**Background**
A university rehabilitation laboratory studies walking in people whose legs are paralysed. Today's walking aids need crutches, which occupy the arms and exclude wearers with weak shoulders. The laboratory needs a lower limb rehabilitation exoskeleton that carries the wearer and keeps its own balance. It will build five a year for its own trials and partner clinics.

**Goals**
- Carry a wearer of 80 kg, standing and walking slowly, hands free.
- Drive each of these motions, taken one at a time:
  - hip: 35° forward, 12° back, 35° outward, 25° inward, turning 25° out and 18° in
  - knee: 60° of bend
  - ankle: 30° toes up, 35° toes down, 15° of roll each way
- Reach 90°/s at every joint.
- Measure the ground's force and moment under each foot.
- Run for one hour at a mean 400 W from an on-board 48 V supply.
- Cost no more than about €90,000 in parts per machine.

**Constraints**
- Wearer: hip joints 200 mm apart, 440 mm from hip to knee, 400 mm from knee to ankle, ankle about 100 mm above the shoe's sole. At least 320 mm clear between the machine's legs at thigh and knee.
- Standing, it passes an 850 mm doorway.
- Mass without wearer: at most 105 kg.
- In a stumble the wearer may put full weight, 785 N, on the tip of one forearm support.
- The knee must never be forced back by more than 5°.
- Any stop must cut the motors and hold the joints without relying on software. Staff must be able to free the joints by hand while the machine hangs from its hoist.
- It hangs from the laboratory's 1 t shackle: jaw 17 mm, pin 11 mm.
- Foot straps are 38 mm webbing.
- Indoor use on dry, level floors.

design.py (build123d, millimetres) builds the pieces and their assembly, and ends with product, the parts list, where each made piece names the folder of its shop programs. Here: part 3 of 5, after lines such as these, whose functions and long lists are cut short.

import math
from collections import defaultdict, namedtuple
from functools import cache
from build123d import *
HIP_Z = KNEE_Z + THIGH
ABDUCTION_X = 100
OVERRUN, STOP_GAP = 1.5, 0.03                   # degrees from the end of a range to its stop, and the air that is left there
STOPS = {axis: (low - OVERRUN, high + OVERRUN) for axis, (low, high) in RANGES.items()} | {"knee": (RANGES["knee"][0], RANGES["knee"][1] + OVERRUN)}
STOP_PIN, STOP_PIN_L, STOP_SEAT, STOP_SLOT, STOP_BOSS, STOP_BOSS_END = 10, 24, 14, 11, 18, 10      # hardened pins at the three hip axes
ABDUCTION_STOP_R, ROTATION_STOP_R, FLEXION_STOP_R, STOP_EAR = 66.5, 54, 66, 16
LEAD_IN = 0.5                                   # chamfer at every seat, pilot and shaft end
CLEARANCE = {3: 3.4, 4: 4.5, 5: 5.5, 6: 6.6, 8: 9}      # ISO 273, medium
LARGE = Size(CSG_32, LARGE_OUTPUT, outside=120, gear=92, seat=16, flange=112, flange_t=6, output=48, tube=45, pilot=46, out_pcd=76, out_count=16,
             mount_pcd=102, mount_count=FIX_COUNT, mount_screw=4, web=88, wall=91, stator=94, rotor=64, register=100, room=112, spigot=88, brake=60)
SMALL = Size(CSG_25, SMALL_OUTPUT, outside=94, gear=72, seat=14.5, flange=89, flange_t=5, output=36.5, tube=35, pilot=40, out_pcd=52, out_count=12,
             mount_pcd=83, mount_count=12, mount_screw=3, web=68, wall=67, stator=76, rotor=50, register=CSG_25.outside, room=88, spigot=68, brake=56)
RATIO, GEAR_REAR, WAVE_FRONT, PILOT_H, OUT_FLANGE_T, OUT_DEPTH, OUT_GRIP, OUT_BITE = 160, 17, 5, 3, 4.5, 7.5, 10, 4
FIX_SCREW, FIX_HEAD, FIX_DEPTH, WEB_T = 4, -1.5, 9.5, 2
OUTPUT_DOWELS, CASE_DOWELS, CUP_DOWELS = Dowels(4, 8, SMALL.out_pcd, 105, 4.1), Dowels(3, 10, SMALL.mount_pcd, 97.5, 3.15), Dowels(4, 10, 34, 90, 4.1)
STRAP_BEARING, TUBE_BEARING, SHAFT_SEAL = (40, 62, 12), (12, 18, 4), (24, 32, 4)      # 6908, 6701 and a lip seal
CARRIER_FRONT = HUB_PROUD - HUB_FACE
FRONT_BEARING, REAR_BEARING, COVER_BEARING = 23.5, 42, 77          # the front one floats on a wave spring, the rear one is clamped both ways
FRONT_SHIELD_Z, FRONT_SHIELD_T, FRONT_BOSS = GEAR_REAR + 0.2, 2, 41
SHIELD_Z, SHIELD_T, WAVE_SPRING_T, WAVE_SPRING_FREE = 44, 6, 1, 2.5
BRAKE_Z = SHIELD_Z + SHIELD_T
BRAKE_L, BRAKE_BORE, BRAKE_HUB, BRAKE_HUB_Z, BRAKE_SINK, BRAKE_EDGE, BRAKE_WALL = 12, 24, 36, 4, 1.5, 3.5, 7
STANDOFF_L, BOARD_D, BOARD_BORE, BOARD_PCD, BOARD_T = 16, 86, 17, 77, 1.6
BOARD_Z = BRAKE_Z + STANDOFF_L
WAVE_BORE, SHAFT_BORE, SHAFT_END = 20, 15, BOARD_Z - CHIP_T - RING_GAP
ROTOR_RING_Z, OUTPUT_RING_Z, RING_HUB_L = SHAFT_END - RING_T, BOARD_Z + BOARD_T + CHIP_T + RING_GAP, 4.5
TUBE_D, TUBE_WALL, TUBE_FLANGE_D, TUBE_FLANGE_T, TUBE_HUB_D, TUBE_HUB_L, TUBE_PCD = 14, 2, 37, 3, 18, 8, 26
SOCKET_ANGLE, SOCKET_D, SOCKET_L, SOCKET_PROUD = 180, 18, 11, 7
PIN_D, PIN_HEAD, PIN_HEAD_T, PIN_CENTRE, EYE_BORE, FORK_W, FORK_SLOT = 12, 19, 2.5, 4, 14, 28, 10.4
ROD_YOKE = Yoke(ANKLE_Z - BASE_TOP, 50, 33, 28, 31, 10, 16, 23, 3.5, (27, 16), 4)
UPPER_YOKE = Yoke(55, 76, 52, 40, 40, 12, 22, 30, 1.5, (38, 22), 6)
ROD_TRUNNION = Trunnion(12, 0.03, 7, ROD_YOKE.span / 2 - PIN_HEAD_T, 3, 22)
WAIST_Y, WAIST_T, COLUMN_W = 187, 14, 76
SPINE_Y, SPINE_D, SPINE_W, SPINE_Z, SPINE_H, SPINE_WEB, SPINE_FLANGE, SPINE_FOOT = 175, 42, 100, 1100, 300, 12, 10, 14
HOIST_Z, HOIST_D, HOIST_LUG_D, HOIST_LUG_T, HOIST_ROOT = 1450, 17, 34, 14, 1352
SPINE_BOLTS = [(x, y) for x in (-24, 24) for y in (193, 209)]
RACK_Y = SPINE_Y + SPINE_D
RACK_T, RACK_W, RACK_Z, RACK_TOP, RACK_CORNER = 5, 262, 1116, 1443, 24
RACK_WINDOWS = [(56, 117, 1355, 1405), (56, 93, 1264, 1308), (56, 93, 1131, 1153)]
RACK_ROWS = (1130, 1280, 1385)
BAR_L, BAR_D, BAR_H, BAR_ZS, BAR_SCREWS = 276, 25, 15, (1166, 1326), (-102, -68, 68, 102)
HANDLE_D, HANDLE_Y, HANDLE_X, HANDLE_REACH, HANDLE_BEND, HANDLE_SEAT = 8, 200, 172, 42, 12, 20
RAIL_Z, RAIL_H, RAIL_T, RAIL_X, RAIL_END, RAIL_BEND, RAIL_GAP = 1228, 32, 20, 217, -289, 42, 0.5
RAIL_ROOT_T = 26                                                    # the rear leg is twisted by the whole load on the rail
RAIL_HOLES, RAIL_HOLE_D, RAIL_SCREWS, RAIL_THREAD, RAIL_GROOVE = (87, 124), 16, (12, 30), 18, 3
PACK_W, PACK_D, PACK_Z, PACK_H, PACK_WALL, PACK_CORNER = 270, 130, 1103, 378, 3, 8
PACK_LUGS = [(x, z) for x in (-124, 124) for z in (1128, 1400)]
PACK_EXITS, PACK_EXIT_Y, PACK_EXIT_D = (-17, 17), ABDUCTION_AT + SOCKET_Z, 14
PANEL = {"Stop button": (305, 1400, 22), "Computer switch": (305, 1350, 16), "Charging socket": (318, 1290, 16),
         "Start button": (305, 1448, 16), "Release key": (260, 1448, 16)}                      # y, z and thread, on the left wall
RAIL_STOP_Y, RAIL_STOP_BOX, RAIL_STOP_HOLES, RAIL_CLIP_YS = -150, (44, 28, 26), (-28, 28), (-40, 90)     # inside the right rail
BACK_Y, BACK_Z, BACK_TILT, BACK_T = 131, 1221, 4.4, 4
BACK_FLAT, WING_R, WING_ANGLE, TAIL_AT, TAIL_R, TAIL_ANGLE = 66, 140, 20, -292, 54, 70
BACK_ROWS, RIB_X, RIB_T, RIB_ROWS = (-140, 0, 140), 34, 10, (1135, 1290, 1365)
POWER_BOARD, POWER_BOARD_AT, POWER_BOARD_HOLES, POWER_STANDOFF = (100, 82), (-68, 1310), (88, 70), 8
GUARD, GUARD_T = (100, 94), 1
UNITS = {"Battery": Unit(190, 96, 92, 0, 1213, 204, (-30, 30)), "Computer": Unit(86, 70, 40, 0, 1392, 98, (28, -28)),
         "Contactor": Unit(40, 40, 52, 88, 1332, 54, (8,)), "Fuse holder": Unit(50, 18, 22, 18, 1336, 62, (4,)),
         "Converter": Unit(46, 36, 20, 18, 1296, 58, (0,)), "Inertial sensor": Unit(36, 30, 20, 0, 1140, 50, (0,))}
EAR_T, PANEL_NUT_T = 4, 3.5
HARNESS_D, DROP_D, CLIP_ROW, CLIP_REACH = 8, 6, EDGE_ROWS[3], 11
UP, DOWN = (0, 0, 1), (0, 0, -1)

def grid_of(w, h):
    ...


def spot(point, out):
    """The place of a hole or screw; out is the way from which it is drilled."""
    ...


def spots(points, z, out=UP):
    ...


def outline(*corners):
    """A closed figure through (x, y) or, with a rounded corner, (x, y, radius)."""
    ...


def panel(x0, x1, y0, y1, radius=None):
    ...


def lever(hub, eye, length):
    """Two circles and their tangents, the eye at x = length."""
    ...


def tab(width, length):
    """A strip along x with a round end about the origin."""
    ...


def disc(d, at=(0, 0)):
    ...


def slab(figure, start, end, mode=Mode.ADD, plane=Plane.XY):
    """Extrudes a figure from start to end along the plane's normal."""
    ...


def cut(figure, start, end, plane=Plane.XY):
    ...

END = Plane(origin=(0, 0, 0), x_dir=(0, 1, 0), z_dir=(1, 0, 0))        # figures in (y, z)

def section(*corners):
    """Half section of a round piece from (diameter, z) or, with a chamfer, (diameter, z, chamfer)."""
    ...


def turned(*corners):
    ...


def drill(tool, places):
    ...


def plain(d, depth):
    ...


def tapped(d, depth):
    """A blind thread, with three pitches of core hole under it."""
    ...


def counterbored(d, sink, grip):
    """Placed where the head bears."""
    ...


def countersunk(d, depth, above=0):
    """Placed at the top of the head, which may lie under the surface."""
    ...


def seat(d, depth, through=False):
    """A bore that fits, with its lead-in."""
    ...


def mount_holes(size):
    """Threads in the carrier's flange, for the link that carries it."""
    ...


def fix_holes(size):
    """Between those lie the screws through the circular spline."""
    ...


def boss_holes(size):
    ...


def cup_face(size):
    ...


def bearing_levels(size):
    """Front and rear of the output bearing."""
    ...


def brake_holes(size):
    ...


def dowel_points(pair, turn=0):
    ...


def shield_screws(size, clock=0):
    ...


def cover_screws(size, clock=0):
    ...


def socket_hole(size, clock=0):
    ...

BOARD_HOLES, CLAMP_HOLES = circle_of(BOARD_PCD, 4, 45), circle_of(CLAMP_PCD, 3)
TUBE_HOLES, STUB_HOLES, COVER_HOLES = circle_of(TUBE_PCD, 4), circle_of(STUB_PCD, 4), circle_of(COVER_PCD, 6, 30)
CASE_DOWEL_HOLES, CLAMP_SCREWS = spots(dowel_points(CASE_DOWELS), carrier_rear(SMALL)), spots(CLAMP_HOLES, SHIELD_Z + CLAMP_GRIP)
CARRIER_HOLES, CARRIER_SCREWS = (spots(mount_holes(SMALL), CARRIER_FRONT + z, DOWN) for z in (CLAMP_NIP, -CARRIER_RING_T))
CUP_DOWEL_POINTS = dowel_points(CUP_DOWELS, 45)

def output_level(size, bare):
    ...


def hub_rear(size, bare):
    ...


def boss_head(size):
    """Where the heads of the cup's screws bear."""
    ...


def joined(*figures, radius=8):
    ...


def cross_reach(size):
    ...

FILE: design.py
# ================================================================ torso
# The flat pieces lie with x across, y down and z to the rear, so that y is a depth under the hip axes.
def below_hip(z):
    return HIP_Z - z


WAIST_TOP_HOLES = [spot((x, below_hip(SPINE_Z), y - WAIST_Y), (0, -1, 0)) for x, y in SPINE_BOLTS]
WAIST_GEAR_SCREWS = [spots([(s * ABDUCTION_X + x, y) for x, y in mount_holes(LARGE)], 4.5, DOWN) for s in (1, -1)]


def stop_ears():
    """The pins of the abduction links meet these"""
    face, root, tip = STOP_PIN / 2 + STOP_GAP, LARGE.outside / 2 - 10, ABDUCTION_STOP_R + STOP_PIN / 2
    ears = []
    for side in (1, -1):
        for angle, beyond in zip(STOPS["hip abduction"], (side, -side)):
            ear = outline((root, beyond * face), (tip, beyond * face, 2), (tip - 3, beyond * (face + STOP_EAR), 4), (root, beyond * (face + STOP_EAR)))
            ears.append(Pos(side * ABDUCTION_X, 0) * Rot(0, 0, 90 - side * (90 + angle)) * ear)
    return ears


def make_waist():
    """Carries both abduction modules and the spine."""
    end, front, top, half = LARGE.outside / 2, SPINE_Y - WAIST_Y, below_hip(SPINE_Z), COLUMN_W / 2
    with BuildPart() as waist:
        column = outline((-half, end), (half, end), (half, -72, 10), (SPINE_W / 2, -88, 10), (SPINE_W / 2, top),
                         (-SPINE_W / 2, top), (-SPINE_W / 2, -88, 10), (-half, -72, 10))
        yoke_plate = Pos(-ABDUCTION_X, 0) * lever(LARGE.outside, LARGE.outside, 2 * ABDUCTION_X)
        slab(joined(joined(yoke_plate, *stop_ears(), radius=5.5), column), 0, WAIST_T)
        slab(column, front, front + SPINE_D)
        for start, stop in ((top + 22, -28), (-20, end - 8)):
            cut(panel(8 - half, half - 8, start, stop, 8), front + 6, front + SPINE_D)
        drill(seat(LARGE.gear, WAIST_T), spots([(-ABDUCTION_X, 0), (ABDUCTION_X, 0)], WAIST_T))
        drill(counterbored(4, 4.5, WAIST_T), sum(WAIST_GEAR_SCREWS, []))
        drill(tapped(6, 13), WAIST_TOP_HOLES)
    return waist.part


def on_spine(points, z):
    return spots([(x, SPINE_Z - height) for x, height in points], z)


RACK_X = (SPINE_W - SPINE_FLANGE) / 2
RACK_HOLES = [(s * RACK_X, z) for s in (-1, 1) for z in RACK_ROWS]
RIB_HOLES = [(s * RIB_X, z) for s in (-1, 1) for z in RIB_ROWS]
RAIL_BOLTS = [(s * x, RAIL_Z) for s in (-1, 1) for x in RAIL_SCREWS]
SPINE_SCREWS = [spot((x, -SPINE_FOOT, y - SPINE_Y), (0, -1, 0)) for x, y in SPINE_BOLTS]


def make_spine():
    """A channel, open to the rack, with the hoist's lug on a rib at its top"""
    half, lug, eye, root = SPINE_W / 2, HOIST_LUG_T / 2, SPINE_Z - HOIST_Z, SPINE_Z - HOIST_ROOT
    with BuildPart() as spine:
        slab(joined(panel(-half, half, -SPINE_H, 0), panel(-lug, lug, eye, 0), radius=10), 0, SPINE_D)
        cut(panel(SPINE_FLANGE - half, half - SPINE_FLANGE, eye - 20, -SPINE_FOOT, 8), SPINE_WEB, SPINE_D)
        slab(Pos(0, root) * Rot(0, 0, -90) * tab(HOIST_LUG_T, root - eye), 0, HOIST_LUG_D)
        slab(disc(HOIST_LUG_D, (eye, HOIST_LUG_D / 2)), -lug, lug, plane=END)
        cut(disc(HOIST_D, (eye, HOIST_LUG_D / 2)), -lug, lug, END)
        for z in BAR_ZS:
            cut(panel(-SPINE_W, SPINE_W, SPINE_Z - z - BAR_H / 2 - 0.25, SPINE_Z - z + BAR_H / 2 + 0.25), SPINE_D - BAR_D - 0.5, SPINE_D)
        cut(panel(-SPINE_W, SPINE_W, SPINE_Z - RAIL_Z - RAIL_H / 2 - 0.15, SPINE_Z - RAIL_Z + RAIL_H / 2 + 0.15), 0, RAIL_GROOVE)     # keys both rails
        drill(tapped(5, 13), on_spine(RACK_HOLES, SPINE_D))
        drill(plain(CLEARANCE[5], SPINE_WEB), on_spine(RIB_HOLES, SPINE_WEB))
        drill(plain(CLEARANCE[8], SPINE_WEB), on_spine(RAIL_BOLTS, SPINE_WEB))
        drill(plain(CLEARANCE[6], SPINE_FOOT), SPINE_SCREWS)
    return spine.part


TILT = math.radians(BACK_TILT)


def on_back(up):
    """y and z of a point on the back plate's rear face, from the rib's origin."""
    return BACK_Y - SPINE_Y + up * math.sin(TILT), up * math.cos(TILT)


RIB_REAR_HOLES = [spot((0, z - BACK_Z, 0), (1, 0, 0)) for z in RIB_ROWS]
RIB_FRONT_HOLES = [spot((*on_back(up), 0), (-math.cos(TILT), math.sin(TILT), 0)) for up in BACK_ROWS]


def make_back_rib():
    """Two of these hold the back plate off the spine; x to the rear, y up"""
    (x0, y0), (x1, y1), rail = on_back(BACK_ROWS[0] - 14), on_back(BACK_ROWS[-1] + 16), RAIL_Z - BACK_Z
    with BuildPart() as rib:
        slab(outline((x0, y0, 4), (0, y0, 4), (0, y1, 4), (x1, y1, 4)), -RIB_T / 2, RIB_T / 2)
        cut(panel(RAIL_GROOVE - RAIL_ROOT_T - 2, 10, rail - RAIL_H / 2 - 3, rail + RAIL_H / 2 + 3, 5.5), -RIB_T, RIB_T)
        for x, y, d in ((-23, -113, 30), (-21, -48, 26), (-17, 47, 20), (-15, 102, 18)):
            cut(disc(d, (x, y)), -RIB_T, RIB_T)
        drill(tapped(5, 9.5), RIB_REAR_HOLES)
        drill(tapped(4, 10), RIB_FRONT_HOLES)
    return rib.part


BACK_SCREWS = [(s * RIB_X, up) for s in (-1, 1) for up in BACK_ROWS]


def back_plate_face():
    """The back plate as seen square to its middle: x across, y up."""
    side = [(82, 248, 24), (103, -78, 70), (160, -127, 42), (160, -221, 34), (94, -252, 70), (BACK_FLAT - 3, TAIL_AT + 2, 40), (50, -338, 36)]
    window = [(57, 20, 9), (79, 20, 9), (82, -74, 55), (121, -104, 12), (121, -131, 12), (60, -131, 7)]
    with BuildSketch() as face:
        add(outline((0, 262, 60), *side, *[(-x, y, r) for x, y, r in reversed(side)]))
        with Locations((0, 242)):
            Circle(7.5, mode=Mode.SUBTRACT)
        for s in (-1, 1):
            add(outline(*[(s * x, y, r) for x, y, r in window]), mode=Mode.SUBTRACT)
            for (x, y), length, width, angle in (((44, 238), 46, 5, -11), ((73, 160), 42, 5, 90), ((142, -170), 74, 10, 90)):   # for the harness webbing
                with Locations((s * x, y)):
                    SlotOverall(length, width, rotation=s * angle, mode=Mode.SUBTRACT)
    return face.sketch.face()


def make_back_plate():
    """Flat in the middle; the wings are rolled forward and the tail back."""
    wing, tail = math.radians(WING_ANGLE), math.radians(TAIL_ANGLE)
    rear_r, faces = WING_R + BACK_T, [panel(-BACK_FLAT, BACK_FLAT, TAIL_AT, 270)]
    for s in (-1, 1):
        arc = [Vector(s * (BACK_FLAT + rear_r * math.sin(a)), TAIL_AT, rear_r * (1 - math.cos(a))) for a in (0, wing / 2, wing)]
        tip = arc[-1] + Vector(s * math.cos(wing), 0, math.sin(wing)) * 60
        faces += [Face.extrude(edge, (0, 270 - TAIL_AT, 0)) for edge in (Edge.make_three_point_arc(*arc), Edge.make_line(arc[-1], tip))]
    arc = [Vector(-BACK_FLAT, TAIL_AT - TAIL_R * math.sin(a), TAIL_R * (math.cos(a) - 1)) for a in (0, tail / 2, tail)]
    faces.append(Face.extrude(Edge.make_three_point_arc(*arc), (2 * BACK_FLAT, 0, 0)))
    prism = Solid.extrude(Pos(0, 0, -50) * back_plate_face(), (0, 0, 100))
    rear = Shell([patch for face in faces for patch in (face & prism).faces()])
    with BuildPart() as plate:
        add(Solid.thicken(rear, BACK_T if rear.faces().sort_by(SortBy.AREA)[-1].normal_at().Z > 0 else -BACK_T))
        drill(countersunk(4, BACK_T), spots(BACK_SCREWS, BACK_T))
    return plate.part


RAIL_Y = SPINE_Y + RAIL_GROOVE - RAIL_T / 2
RAIL_WINDOWS, RAIL_THREADS = ([spot((x, RAIL_T / 2, 0), (0, 1, 0)) for x in row] for row in (RAIL_HOLES, RAIL_SCREWS))
RAIL_STOP_SPOTS = [spot((RAIL_X - RAIL_T / 2, RAIL_STOP_Y + y - RAIL_Y, 0), (-1, 0, 0)) for y in RAIL_STOP_HOLES]
RAIL_CLIP_SPOTS = [spot((RAIL_X - RAIL_T / 2, y - RAIL_Y, 0), (-1, 0, 0)) for y in RAIL_CLIP_YS]


def make_arm_rail():
    """Milled from plate, one a side; it bears the wearer's whole weight at its tip. x outward, y to the rear."""
    half, front = RAIL_T / 2, RAIL_END - RAIL_Y
    with BuildPart() as rail:
        slab(outline((RAIL_GAP, half), (RAIL_X + half, half, RAIL_BEND + half), (RAIL_X + half, front, 0.5), (RAIL_X - half, front, 0.5),
                     (RAIL_X - half, half - RAIL_ROOT_T, RAIL_BEND - half), (RAIL_GAP, half - RAIL_ROOT_T)), -RAIL_H / 2, RAIL_H / 2)
        drill(plain(RAIL_HOLE_D, RAIL_ROOT_T), RAIL_WINDOWS)
        drill(tapped(8, RAIL_THREAD), RAIL_THREADS)
    return rail.part


def make_button_rail():
    """The right rail: its inner face has threads for the wearer's stop button and for the clips of its lead"""
    with BuildPart() as rail:
        add(make_arm_rail())
        drill(tapped(4, 9), RAIL_STOP_SPOTS)
        drill(tapped(3, 5), RAIL_CLIP_SPOTS)
    return rail.part


def unit_holes(unit):
    return [(s * unit.ears / 2, s * y if len(unit.rows) == 1 else y) for s in (-1, 1) for y in unit.rows]


def rack_holes():
    """(x, height, diameter, tapped) of every hole that is drilled in the rack."""
    holes = [(x, z, CLEARANCE[5], False) for x, z in RACK_HOLES] + [(x, z, CLEARANCE[4], False) for x, z in PACK_LUGS]
    holes += [(x, z, CLEARANCE[5], False) for x in BAR_SCREWS for z in BAR_ZS]
    holes += [(unit.x + x, unit.z - y, 4, True) for unit in UNITS.values() for x, y in unit_holes(unit)]
    return holes + [(POWER_BOARD_AT[0] + x, POWER_BOARD_AT[1] + z, 3, True) for x, z in grid_of(*POWER_BOARD_HOLES)]


def rack_face():
    half, top, foot = RACK_W / 2, RACK_Z - RACK_TOP, 0
    with BuildSketch() as face:
        add(outline((-half, foot, 3), (half, foot, 3), (half, top + RACK_CORNER), (half - RACK_CORNER, top), (RACK_CORNER - half, top), (-half, top + RACK_CORNER)))
        for x0, x1, z0, z1 in RACK_WINDOWS:
            for s in (-1, 1):
                add(panel(s * x0, s * x1, RACK_Z - z1, RACK_Z - z0, 3), mode=Mode.SUBTRACT)
    return face.sketch.face()


def make_rack():
    with BuildPart() as rack:
        slab(rack_face(), 0, RACK_T)
        for x, z, d, _ in rack_holes():
            drill(countersunk(5, RACK_T) if d == CLEARANCE[5] else plain(d, RACK_T), spots([(x, RACK_Z - z)], RACK_T))
    return rack.part


HANDLE_SEAT_Z = HANDLE_Y - RACK_Y


def make_crossbar():
    with BuildPart() as bar:
        slab(panel(-BAR_L / 2, BAR_L / 2, -BAR_H / 2, BAR_H / 2), -BAR_D, 0)
        drill(tapped(5, 13), spots([(x, 0) for x in BAR_SCREWS], 0))
        drill(plain(HANDLE_D + 0.2, HANDLE_SEAT + 1), [spot((-BAR_L / 2, 0, HANDLE_SEAT_Z), (-1, 0, 0))])
        drill(plain(4, -HANDLE_SEAT_Z), spots([(HANDLE_SEAT / 2 - BAR_L / 2, 0)], 0))       # set screw for the handle
    return bar.part


def make_handle():
    """Origin at the tip of its lower leg."""
    out, rise = BAR_L / 2 - HANDLE_SEAT - HANDLE_X, BAR_ZS[1] - BAR_ZS[0]
    with BuildPart() as handle:
        with BuildLine():
            FilletPolyline((0, 0, 0), (out, 0, 0), (out, HANDLE_REACH, 0), (out, HANDLE_REACH, rise), (out, 0, rise), (0, 0, rise), radius=HANDLE_BEND)
        with BuildSketch(Plane.YZ):
            Circle(HANDLE_D / 2)
        sweep()
    return handle.part


INSERT = (4, 8)


def make_backpack():
    """Open to the front; x across, y down from its floor, z to the rear."""
    half, wall = PACK_W / 2, PACK_WALL
    with BuildPart() as pack:
        slab(panel(-half, half, -PACK_H, 0, PACK_CORNER), 0, PACK_D)
        fillet(pack.faces().sort_by(Axis.Z)[-1].edges(), wall)
        cut(panel(wall - half, half - wall, wall - PACK_H, -wall, PACK_CORNER - wall), 0, PACK_D - wall)
        # lugs, vents and cable holes
        for x, z in PACK_LUGS:
            slab(Pos(x, PACK_Z - z) * Rot(0, 0, 180 * (x < 0)) * tab(13, half - abs(x) - 1), RACK_T, RACK_T + 14)
        drill(plain(INSERT[0] + 1, INSERT[1] + 2), spots([(x, PACK_Z - z) for x, z in PACK_LUGS], RACK_T, DOWN))
        for y in (*range(-345, -300, 10), *range(-75, -30, 10)):
            cut(panel(-60, 60, y - 2, y + 2, 1.5), PACK_D - wall, PACK_D)
        drill(plain(PACK_EXIT_D, wall), [spot((x, 0, PACK_EXIT_Y - RACK_Y), (0, 1, 0)) for x in PACK_EXITS])
        for x in PACK_EXITS:                                                  # the shell slides on and off with the harnesses plugged in
            cut(panel(x - HARNESS_D / 2 - 0.5, x + HARNESS_D / 2 + 0.5, -wall, 0), 0, PACK_EXIT_Y - RACK_Y)
        for y, z, d in PANEL.values():
            drill(plain(d + 0.4, wall), [spot((half, PACK_Z - z, y - RACK_Y), (1, 0, 0))])
    return pack.part


def guard_face():
    with BuildSketch() as face:
        RectangleRounded(*GUARD, 3)
        with Locations(*grid_of(*POWER_BOARD_HOLES)):
            Circle(CLEARANCE[3] / 2, mode=Mode.SUBTRACT)
    return face.sketch.face()


def make_guard():
    """Shuts the rack's window in front of the power board's pins"""
    with BuildPart() as guard:
        slab(guard_face(), 0, GUARD_T)
    return guard.part


def make_power_board():
    """Fuses and filters the supply of each leg, and holds the stop relays"""
    with BuildPart() as board:
        with BuildSketch():
            RectangleRounded(*POWER_BOARD, 3)
            with Locations(*grid_of(*POWER_BOARD_HOLES)):
                Circle(1.6, mode=Mode.SUBTRACT)
        extrude(amount=BOARD_T)
    return board.part


# ---------------------------------------------------------------- bought parts of the backpack
def make_unit(unit):
    with BuildPart() as case:
        slab(panel(-unit.w / 2, unit.w / 2, -unit.h / 2, unit.h / 2, 3), 0, unit.d)
        for x, y in unit_holes(unit):
            slab(Pos(x, y) * Rot(0, 0, 180 * (x > 0)) * tab(10, 9), 0, EAR_T)
        drill(plain(CLEARANCE[4], EAR_T), spots(unit_holes(unit), EAR_T))
    return case.part


def make_panel_switch(hole, head, height, length):
    """Bezel on z = 0, body through the wall."""
    return turned((0, height), (head, height, 2), (head, height - 6), (hole + 4, height - 7), (hole + 4, 0), (hole, 0), (hole, -length), (0, -length))


def make_charging_socket():
    return turned((0, -6), (12, -6), (12, 2), (19, 2, LEAD_IN), (19, 0), (16, 0), (16, -14), (0, -14))


def make_panel_nut(thread_d, flats):
    with BuildPart() as nut:
        with BuildSketch():
            RegularPolygon(flats / 2, 6, major_radius=False)
            Circle(thread_d / 2, mode=Mode.SUBTRACT)
        extrude(amount=PANEL_NUT_T)
    return nut.part


def make_grommet():
    """Slit, so that it goes round the harness; the slit is not drawn"""
    bore, hole = HARNESS_D + 0.2, PACK_EXIT_D
    return turned((bore, 2), (hole + 4, 2), (hole + 4, 0), (hole, 0), (hole, -PACK_WALL), (hole + 2, -PACK_WALL), (hole, -PACK_WALL - 2), (bore, -PACK_WALL - 2))


def make_rail_stop():
    """A mushroom button on a box with two ears."""
    long, wide, deep = RAIL_STOP_BOX
    with BuildPart() as box:
        slab(panel(-long / 2, long / 2, -wide / 2, wide / 2, 3), 0, deep)
        for x in RAIL_STOP_HOLES:
            slab(Pos(x, 0) * Rot(0, 0, 180 * (x > 0)) * tab(10, 9), 0, EAR_T)
        revolve(section((0, deep), (16, deep), (16, deep + 8), (wide, deep + 9), (wide, deep + 16, 2), (0, deep + 16)), Axis.Z)
        drill(plain(CLEARANCE[4], EAR_T), spots([(x, 0) for x in RAIL_STOP_HOLES], EAR_T))
    return box.part


# ================================================================ layout: where each copy goes, on which body, and in what order
X, Y, Z = Vector(1, 0, 0), Vector(0, 1, 0), Vector(0, 0, 1)
places, bodies, clips, joins = defaultdict(list), defaultdict(list, torso=[]), defaultdict(list), []
joints, loops, couples, drives, stops, cables, order = [], [], [], [], [], [], []
HAND = {1: "left", -1: "right"}


def flip(side, v):
    return Vector(side * Vector(v).X, Vector(v).Y, Vector(v).Z)


def frame(side, origin, z_dir, x_dir):
    """A place in the left leg, or its mirror image; the piece's own y changes sign."""
    return Plane(flip(side, origin), flip(side, x_dir), flip(side, z_dir)).location


def handed(side, place):
    plane = Plane(place)
    return Plane(*[Vector(v.X, side * v.Y, v.Z) for v in (plane.origin, plane.x_dir, plane.z_dir)]).location


def xyz(v):
    return [round(c, 3) + 0 for c in v]


def way(place):
    return Plane(place).z_dir


def fit(piece, body, place, join=None):
    places[piece].append(place)
    copy = f"{piece}-{len(places[piece])}"
    bodies[body].append(copy)
    if join:
        joins.append([copy, *join])
    return copy


def put(copies, come_from=None, travel=60):
    step = {"put": [copies] if isinstance(copies, str) else copies}
    return step | {"from": xyz(come_from), "travel": travel} if come_from else step


def group(name, steps, come_from, travel):
    return [{"group": name, "steps": steps}, put("@" + name, come_from, travel)]


def screws(piece, body, holder, holes, side=1, travel=70):
    """One step for each direction in which they are driven."""
    steps = defaultdict(list)
    for hole in holes:
        place = holder * handed(side, hole)
        steps[tuple(xyz(way(place)))].append(fit(piece, body, place))
    return [put(copies, Vector(direction), travel) for direction, copies in steps.items()]


def ball_bearing(kind, place, outer_on, inner_on, outer_join, inner_join=None):
    return [fit(f"{kind} bearing outer ring", outer_on, place, outer_join), fit(f"{kind} bearing inner ring", inner_on, place, inner_join)]


def hinge(name, on, moves, at, axis, span=None):
    joints.append({"name": name, "type": "hinge", "on": on, "moves": moves, "at": xyz(at), "axis": xyz(axis)} | ({"range": list(span)} if span else {}))


# 48 V frameless motors of 2.4 and 1.3 N m at 2900 rpm, on strain wave gears of 160:1 that pass 0.7 of it. The gears bear 281 and 140 N m as a mean;
# the peaks are their repeated peak torques. Knee and ankle are driven through parallelograms of 1:1, so the same figures hold at the joint.
RATING = {LARGE: {"rated": 265, "peak": 484, "speed": 108}, SMALL: {"rated": 140, "peak": 229, "speed": 108}}
Module = namedtuple("Module", "steps housing plug")


def dowels(piece, pair, body, holder, holes):
    """The step that presses a pair of dowels half into a hub or carrier."""
    pins = [hole * Pos(0, 0, -pair.length / 2) for hole in holes]
    return put([fit(piece, body, pin, (holder, "press")) for pin in pins], way(pins[0]), pair.length)


def output_stage(kind, size, at, output, case_on, output_on, flexspline, bare):
    """Carrier, bearing, hub and cup. Gives the carrier and the steps; an inner ring lies on an anvil while its hub is pressed in."""
    rear, (front, back) = way(at), bearing_levels(size)
    carrier, hub = fit("Bearing carrier" if bare else f"{kind} carrier", case_on, at), fit("Rotation hub" if bare else f"{kind} hub", output_on, output)
    pins = [] if size is LARGE else [
        dowels("Output dowel", OUTPUT_DOWELS, output_on, hub, [output * hole for hole in spots(dowel_points(OUTPUT_DOWELS), output_level(size, bare), DOWN)]),
        dowels("Cup dowel", CUP_DOWELS, output_on, hub, [output * hole for hole in spots(CUP_DOWEL_POINTS, hub_rear(size, bare))])]
    if bare:
        steps = [put(hub), *pins, put(ball_bearing("Rotation", at * Pos(0, 0, CARRIER_FRONT), case_on, output_on, None, (hub, "press")), -rear, 30),
                 put(carrier, rear, 30), put(fit("Carrier ring", case_on, at), -rear, 20), *screws("Countersunk screw M3x10", case_on, at, CARRIER_SCREWS, travel=20)]
    else:
        steps = [put(hub), *pins, *group(f"{carrier} with its bearing", [
            put(carrier), put(ball_bearing(f"{kind} output", at * Pos(0, 0, front), case_on, output_on, None, (hub, "press")), rear, 50),
            put(fit(f"{kind} ring nut", case_on, at * Pos(0, 0, back)), rear, 40)], rear, 30), put(fit(f"{kind} hub washer", output_on, output * Pos(0, 0, back)), rear, 40)]
    steps += [put(flexspline, rear, 40), put(fit(f"{kind} cup clamp", output_on, output * Pos(0, 0, cup_face(size) + size.set.boss_t)), rear, 45)]
    return carrier, steps + screws(f"Cap screw M{size.set.boss_screw}x{size.bearing.screw_l}", output_on, output, spots(boss_holes(size), boss_head(size)), travel=60)


def joint_module(name, size, housing, at, side, case_on, output_on, axis, turns, toward, supported=None, clock=0, output_clock=0, lid=None, plug="Harness tee", bare=False):
    """One drive, from the housing inward. turns: the hinge of its output; toward: the way in which the harness runs on from its plug;
    supported: the bearing in its cover, and the body that holds it there; bare: its output runs in the rotation bearing."""
    kind, rear, rotor_on = "Large" if size is LARGE else "Small", way(at), f"{name} rotor"
    inside, output = at * Rot(0, 0, side * clock), at * Rot(0, 0, side * output_clock)
    lift = lambda z: inside * Pos(0, 0, z)
    case = fit(housing, case_on, at)
    shaft = fit("Rotor shaft", rotor_on, at)
    wall = fit(f"{kind} front shield", case_on, at, (case, "press") if size is LARGE else None)
    holder = case if size is LARGE else wall
    stator, rotor = fit(f"{kind} stator", case_on, at, (holder, "glue")), fit(f"{kind} rotor", rotor_on, at, (shaft, "glue"))
    sealed = [put(wall), put(fit("Shaft seal", case_on, lift(FRONT_SHIELD_Z), (wall, "press")), -rear, 10)]
    motor = [put(stator, rear, 70), put(fit("Wave spring", case_on, lift(FRONT_BEARING - WAVE_SPRING_T)), rear, 70)]
    # Rotor and rear shield go in as one, on a mandrel through the shaft's bore, which keeps the magnets off the stator.
    motor += group(rotor_on, [put(shaft), put(rotor, -rear, 50),
                              put(ball_bearing("Rotor", lift(FRONT_BEARING), case_on, rotor_on, None, (shaft, "press")), -rear, 30),
                              put(fit("Bearing retainer", case_on, inside), rear, 30),
                              put(ball_bearing("Rotor", lift(REAR_BEARING), case_on, rotor_on, None, (shaft, "press")), rear, 30),
                              put(ball_bearing("Tube", lift(SHAFT_END - TUBE_BEARING[2]), rotor_on, output_on, (shaft, "glue")), rear, 10),
                              put(fit(f"{kind} shield", case_on, inside, (holder, "press")), rear, 30),
                              *screws("Cap screw M3x5", case_on, inside, CLAMP_SCREWS, travel=30)], rear, 90)
    pegged = screws("Countersunk screw M3x10", case_on, at, shield_screws(size, clock), side, 20)
    # Wave generator and brake hub are each pressed on with the shaft's other end on an anvil.
    unit = "Bare" if bare else kind
    wave, spline, flexspline = fit(f"{unit} wave generator", rotor_on, at, (shaft, "press")), fit(f"{unit} circular spline", case_on, at), fit(f"{unit} flexspline", output_on, output)
    ends = [put(wave, -rear, 50), put(fit("Bearing spacer", rotor_on, at), rear, 40),
            put([fit(f"{kind} brake", case_on, lift(BRAKE_Z)), fit(f"{kind} brake disc", rotor_on, lift(BRAKE_Z), (shaft, "press"))], rear, 40),
            *screws("Cap screw M3x16", case_on, inside, spots(brake_holes(size), BRAKE_Z + BRAKE_L - BRAKE_SINK), travel=40)]
    carrier, gear = output_stage(kind, size, at, output, case_on, output_on, flexspline, bare)
    if housing == "Roll housing":       # it hangs by its carrier's flange; the other small ones have a lug
        gear += [dowels("Case dowel", CASE_DOWELS, case_on, carrier, [at * hole for hole in spots(dowel_points(CASE_DOWELS), -size.flange_t, DOWN)])]
    if size is LARGE:                   # the motor is built into the housing, and the gear slides over its wave generator
        steps = [put(case), *group(f"{name} front shield", sealed, rear, 70), *motor, *pegged, *ends, *group(f"{name} gear", [*gear, put(spline, rear, 20)], -rear, 50)]
        steps += screws("Cap screw M4x25", case_on, at, spots(fix_holes(size), FIX_HEAD, DOWN), travel=80)
    else:                               # the gear is screwed in first; the whole motor slides in behind it, on heat paste
        steps = [put(case), *group(f"{name} gear", gear, -rear, 50), put(spline, rear, 85)]
        steps += screws("Cap screw M4x20" if bare else "Cap screw M4x16", case_on, at, spots(fix_holes(size), size.seat), travel=90)
        steps += group(f"{name} motor", sealed + motor + ends, rear, 85) + pegged
    steps += [put(fit("Rotor encoder ring", rotor_on, lift(ROTOR_RING_Z), (shaft, "press")), rear, 30)]
    # encoder tube, from the front
    face = output * Pos(0, 0, -size.tube)
    flange = fit("Tube flange", output_on, face)
    steps += group(f"{name} tube", [put(flange), put(fit(f"{kind} encoder tube", output_on, face, (flange, "glue")), rear, 20)], -rear, 130)
    steps += screws("Countersunk screw M3x8", output_on, face, spots(TUBE_HOLES, -TUBE_FLANGE_T, DOWN), travel=20)
    # socket, driver and cover
    socket = at * handed(side, *socket_hole(size, clock))
    steps += [put(fit("Harness socket", case_on, socket), way(socket), 20)]
    steps += screws("Driver standoff", case_on, inside, spots(BOARD_HOLES, BRAKE_Z), travel=45)
    steps += [put(fit("Driver board", case_on, lift(BOARD_Z)), rear, 25)]
    steps += screws("Cap screw M3x6", case_on, inside, spots(BOARD_HOLES, BOARD_Z + BOARD_T), travel=25)
    steps += [put(fit("Output encoder ring", output_on, lift(OUTPUT_RING_Z)), rear, 20), put(fit("Countersunk screw M3x8", output_on, lift(OUTPUT_RING_Z + RING_HUB_L)), rear, 20)]
    lid = fit(lid or f"{kind} cover", case_on, inside)
    steps += [put(lid, rear, 20)] + screws("Countersunk screw M3x8", case_on, at, cover_screws(size, clock), side, 20)
    if supported:
        support, held_by = supported
        steps += [put(ball_bearing(support.kind, lift(COVER_BEARING), case_on, held_by, (lid, "press")), rear, 15)]
    module_leads(size, case_on, inside)
    out, along = way(socket), flip(side, toward)
    plane = Plane(socket.position + out * SOCKET_PROUD, along - out * along.dot(out), out)
    hinge(rotor_on, case_on, rotor_on, at.position, axis)
    couples.append({"follows": rotor_on, "drive": turns, "ratio": -RATIO, "between": [wave, flexspline], "unit": True})
    drives.append({"joint": name, "by": [stator, rotor], **RATING[size], "brake": True})
    return Module(steps, case, (fit(plug, case_on, plane.location), case_on, plane))


def stop_pin(body, holder, hole):
    """Gives the pin and its step."""
    pin = fit("Stop pin", body, hole * Pos(0, 0, -STOP_SEAT), (holder, "press"))
    return pin, put(pin, way(hole), STOP_SEAT + 5)


def stop_at(hand, axis, *pair):
    """The two copies that meet at each end."""
    stops.extend({"joint": f"{hand} {axis}", "at": end, "between": list(pair)} for end in STOPS[axis])


def clipped(piece, screw, body, hole, toward):
    """A P-clip and its screw; the harness is led through where the clip was noted."""
    plane = Plane(hole.position, toward - way(hole) * toward.dot(way(hole)), way(hole))
    clips[body].append(plane)
    return [put(fit(piece, body, plane.location), plane.z_dir, 20), put(fit(screw, body, plane.location * Pos(0, 0, 1)), plane.z_dir, 20)]


def pinned(body, centre, axis):
    """A link pin from one side, its cap and screw from the other."""
    head, cap = spot(centre + axis * (FORK_W / 2 - PIN_HEAD_T), axis), spot(centre - axis * (FORK_W / 2 - PIN_HEAD_T), -axis)
    return [put(fit("Link pin", body, head), axis, 30), put(fit("Pin cap", body, cap), -axis, 8),
            put(fit("Countersunk screw M3x10", body, cap * Pos(0, 0, PIN_HEAD_T)), -axis, 14)]


def bushed(copy, body, centre, axis):
    return put(fit("Eye bush", body, spot(centre, axis), (copy, "press")), axis, 15)


def bushed_yoke(piece, size, body, place):
    copy, kind = fit(piece, body, place), "Rod" if size is ROD_YOKE else "Ankle"
    ears = [place * spot((0, s * size.span / 2, 0), (0, s, 0)) for s in (-1, 1)]
    return [put(copy)] + [put(fit(f"{kind} yoke bush", body, ear, (copy, "press")), way(ear), 16) for ear in ears]


def trunnions(trunnion, body, block, centre, axis):
    """Both pins of one axis of a cross, each with its thrust washer, its screw and, at a rod, its cap."""
    steps, capped = [], trunnion is ROD_TRUNNION
    kind, size = ("Rod", ROD_YOKE) if capped else ("Ankle", UPPER_YOKE)
    for out in (-axis, axis):
        floor, face, end = (spot(centre + out * reach, out) for reach in (trunnion.floor, cross_reach(size), trunnion.end))
        steps += [put(fit(f"{kind} thrust washer", body, face), Z.cross(axis), size.boss)]
        steps += [put(fit(f"{kind} trunnion", body, floor, (block, "press")), out, trunnion.screw_l - 2)]
        if capped:
            steps += [put(fit("Pin cap", body, end), out, 8)]
        steps += [put(fit(f"Countersunk screw M{trunnion.screw}x{trunnion.screw_l}", body, end * Pos(0, 0, PIN_HEAD_T * capped)), out, trunnion.screw_l + 2)]
    return steps

def rod_joint(name, centre, foot_on, rod_on, cross_on):
    """Steps that build a rod's universal joint."""
    block = fit("Rod cross", cross_on, Pos(centre))
    steps = bushed_yoke("Rod yoke", ROD_YOKE, foot_on, Plane(centre, X, -Z).location)
    steps += [put(block, Z, 30), *trunnions(ROD_TRUNNION, cross_on, block, centre, Y)]
    steps += group(f"{name} yoke", bushed_yoke("Rod yoke", ROD_YOKE, rod_on, Plane(centre, Y, Z).location), Z, 40)
    return steps + trunnions(ROD_TRUNNION, cross_on, block, centre, X)
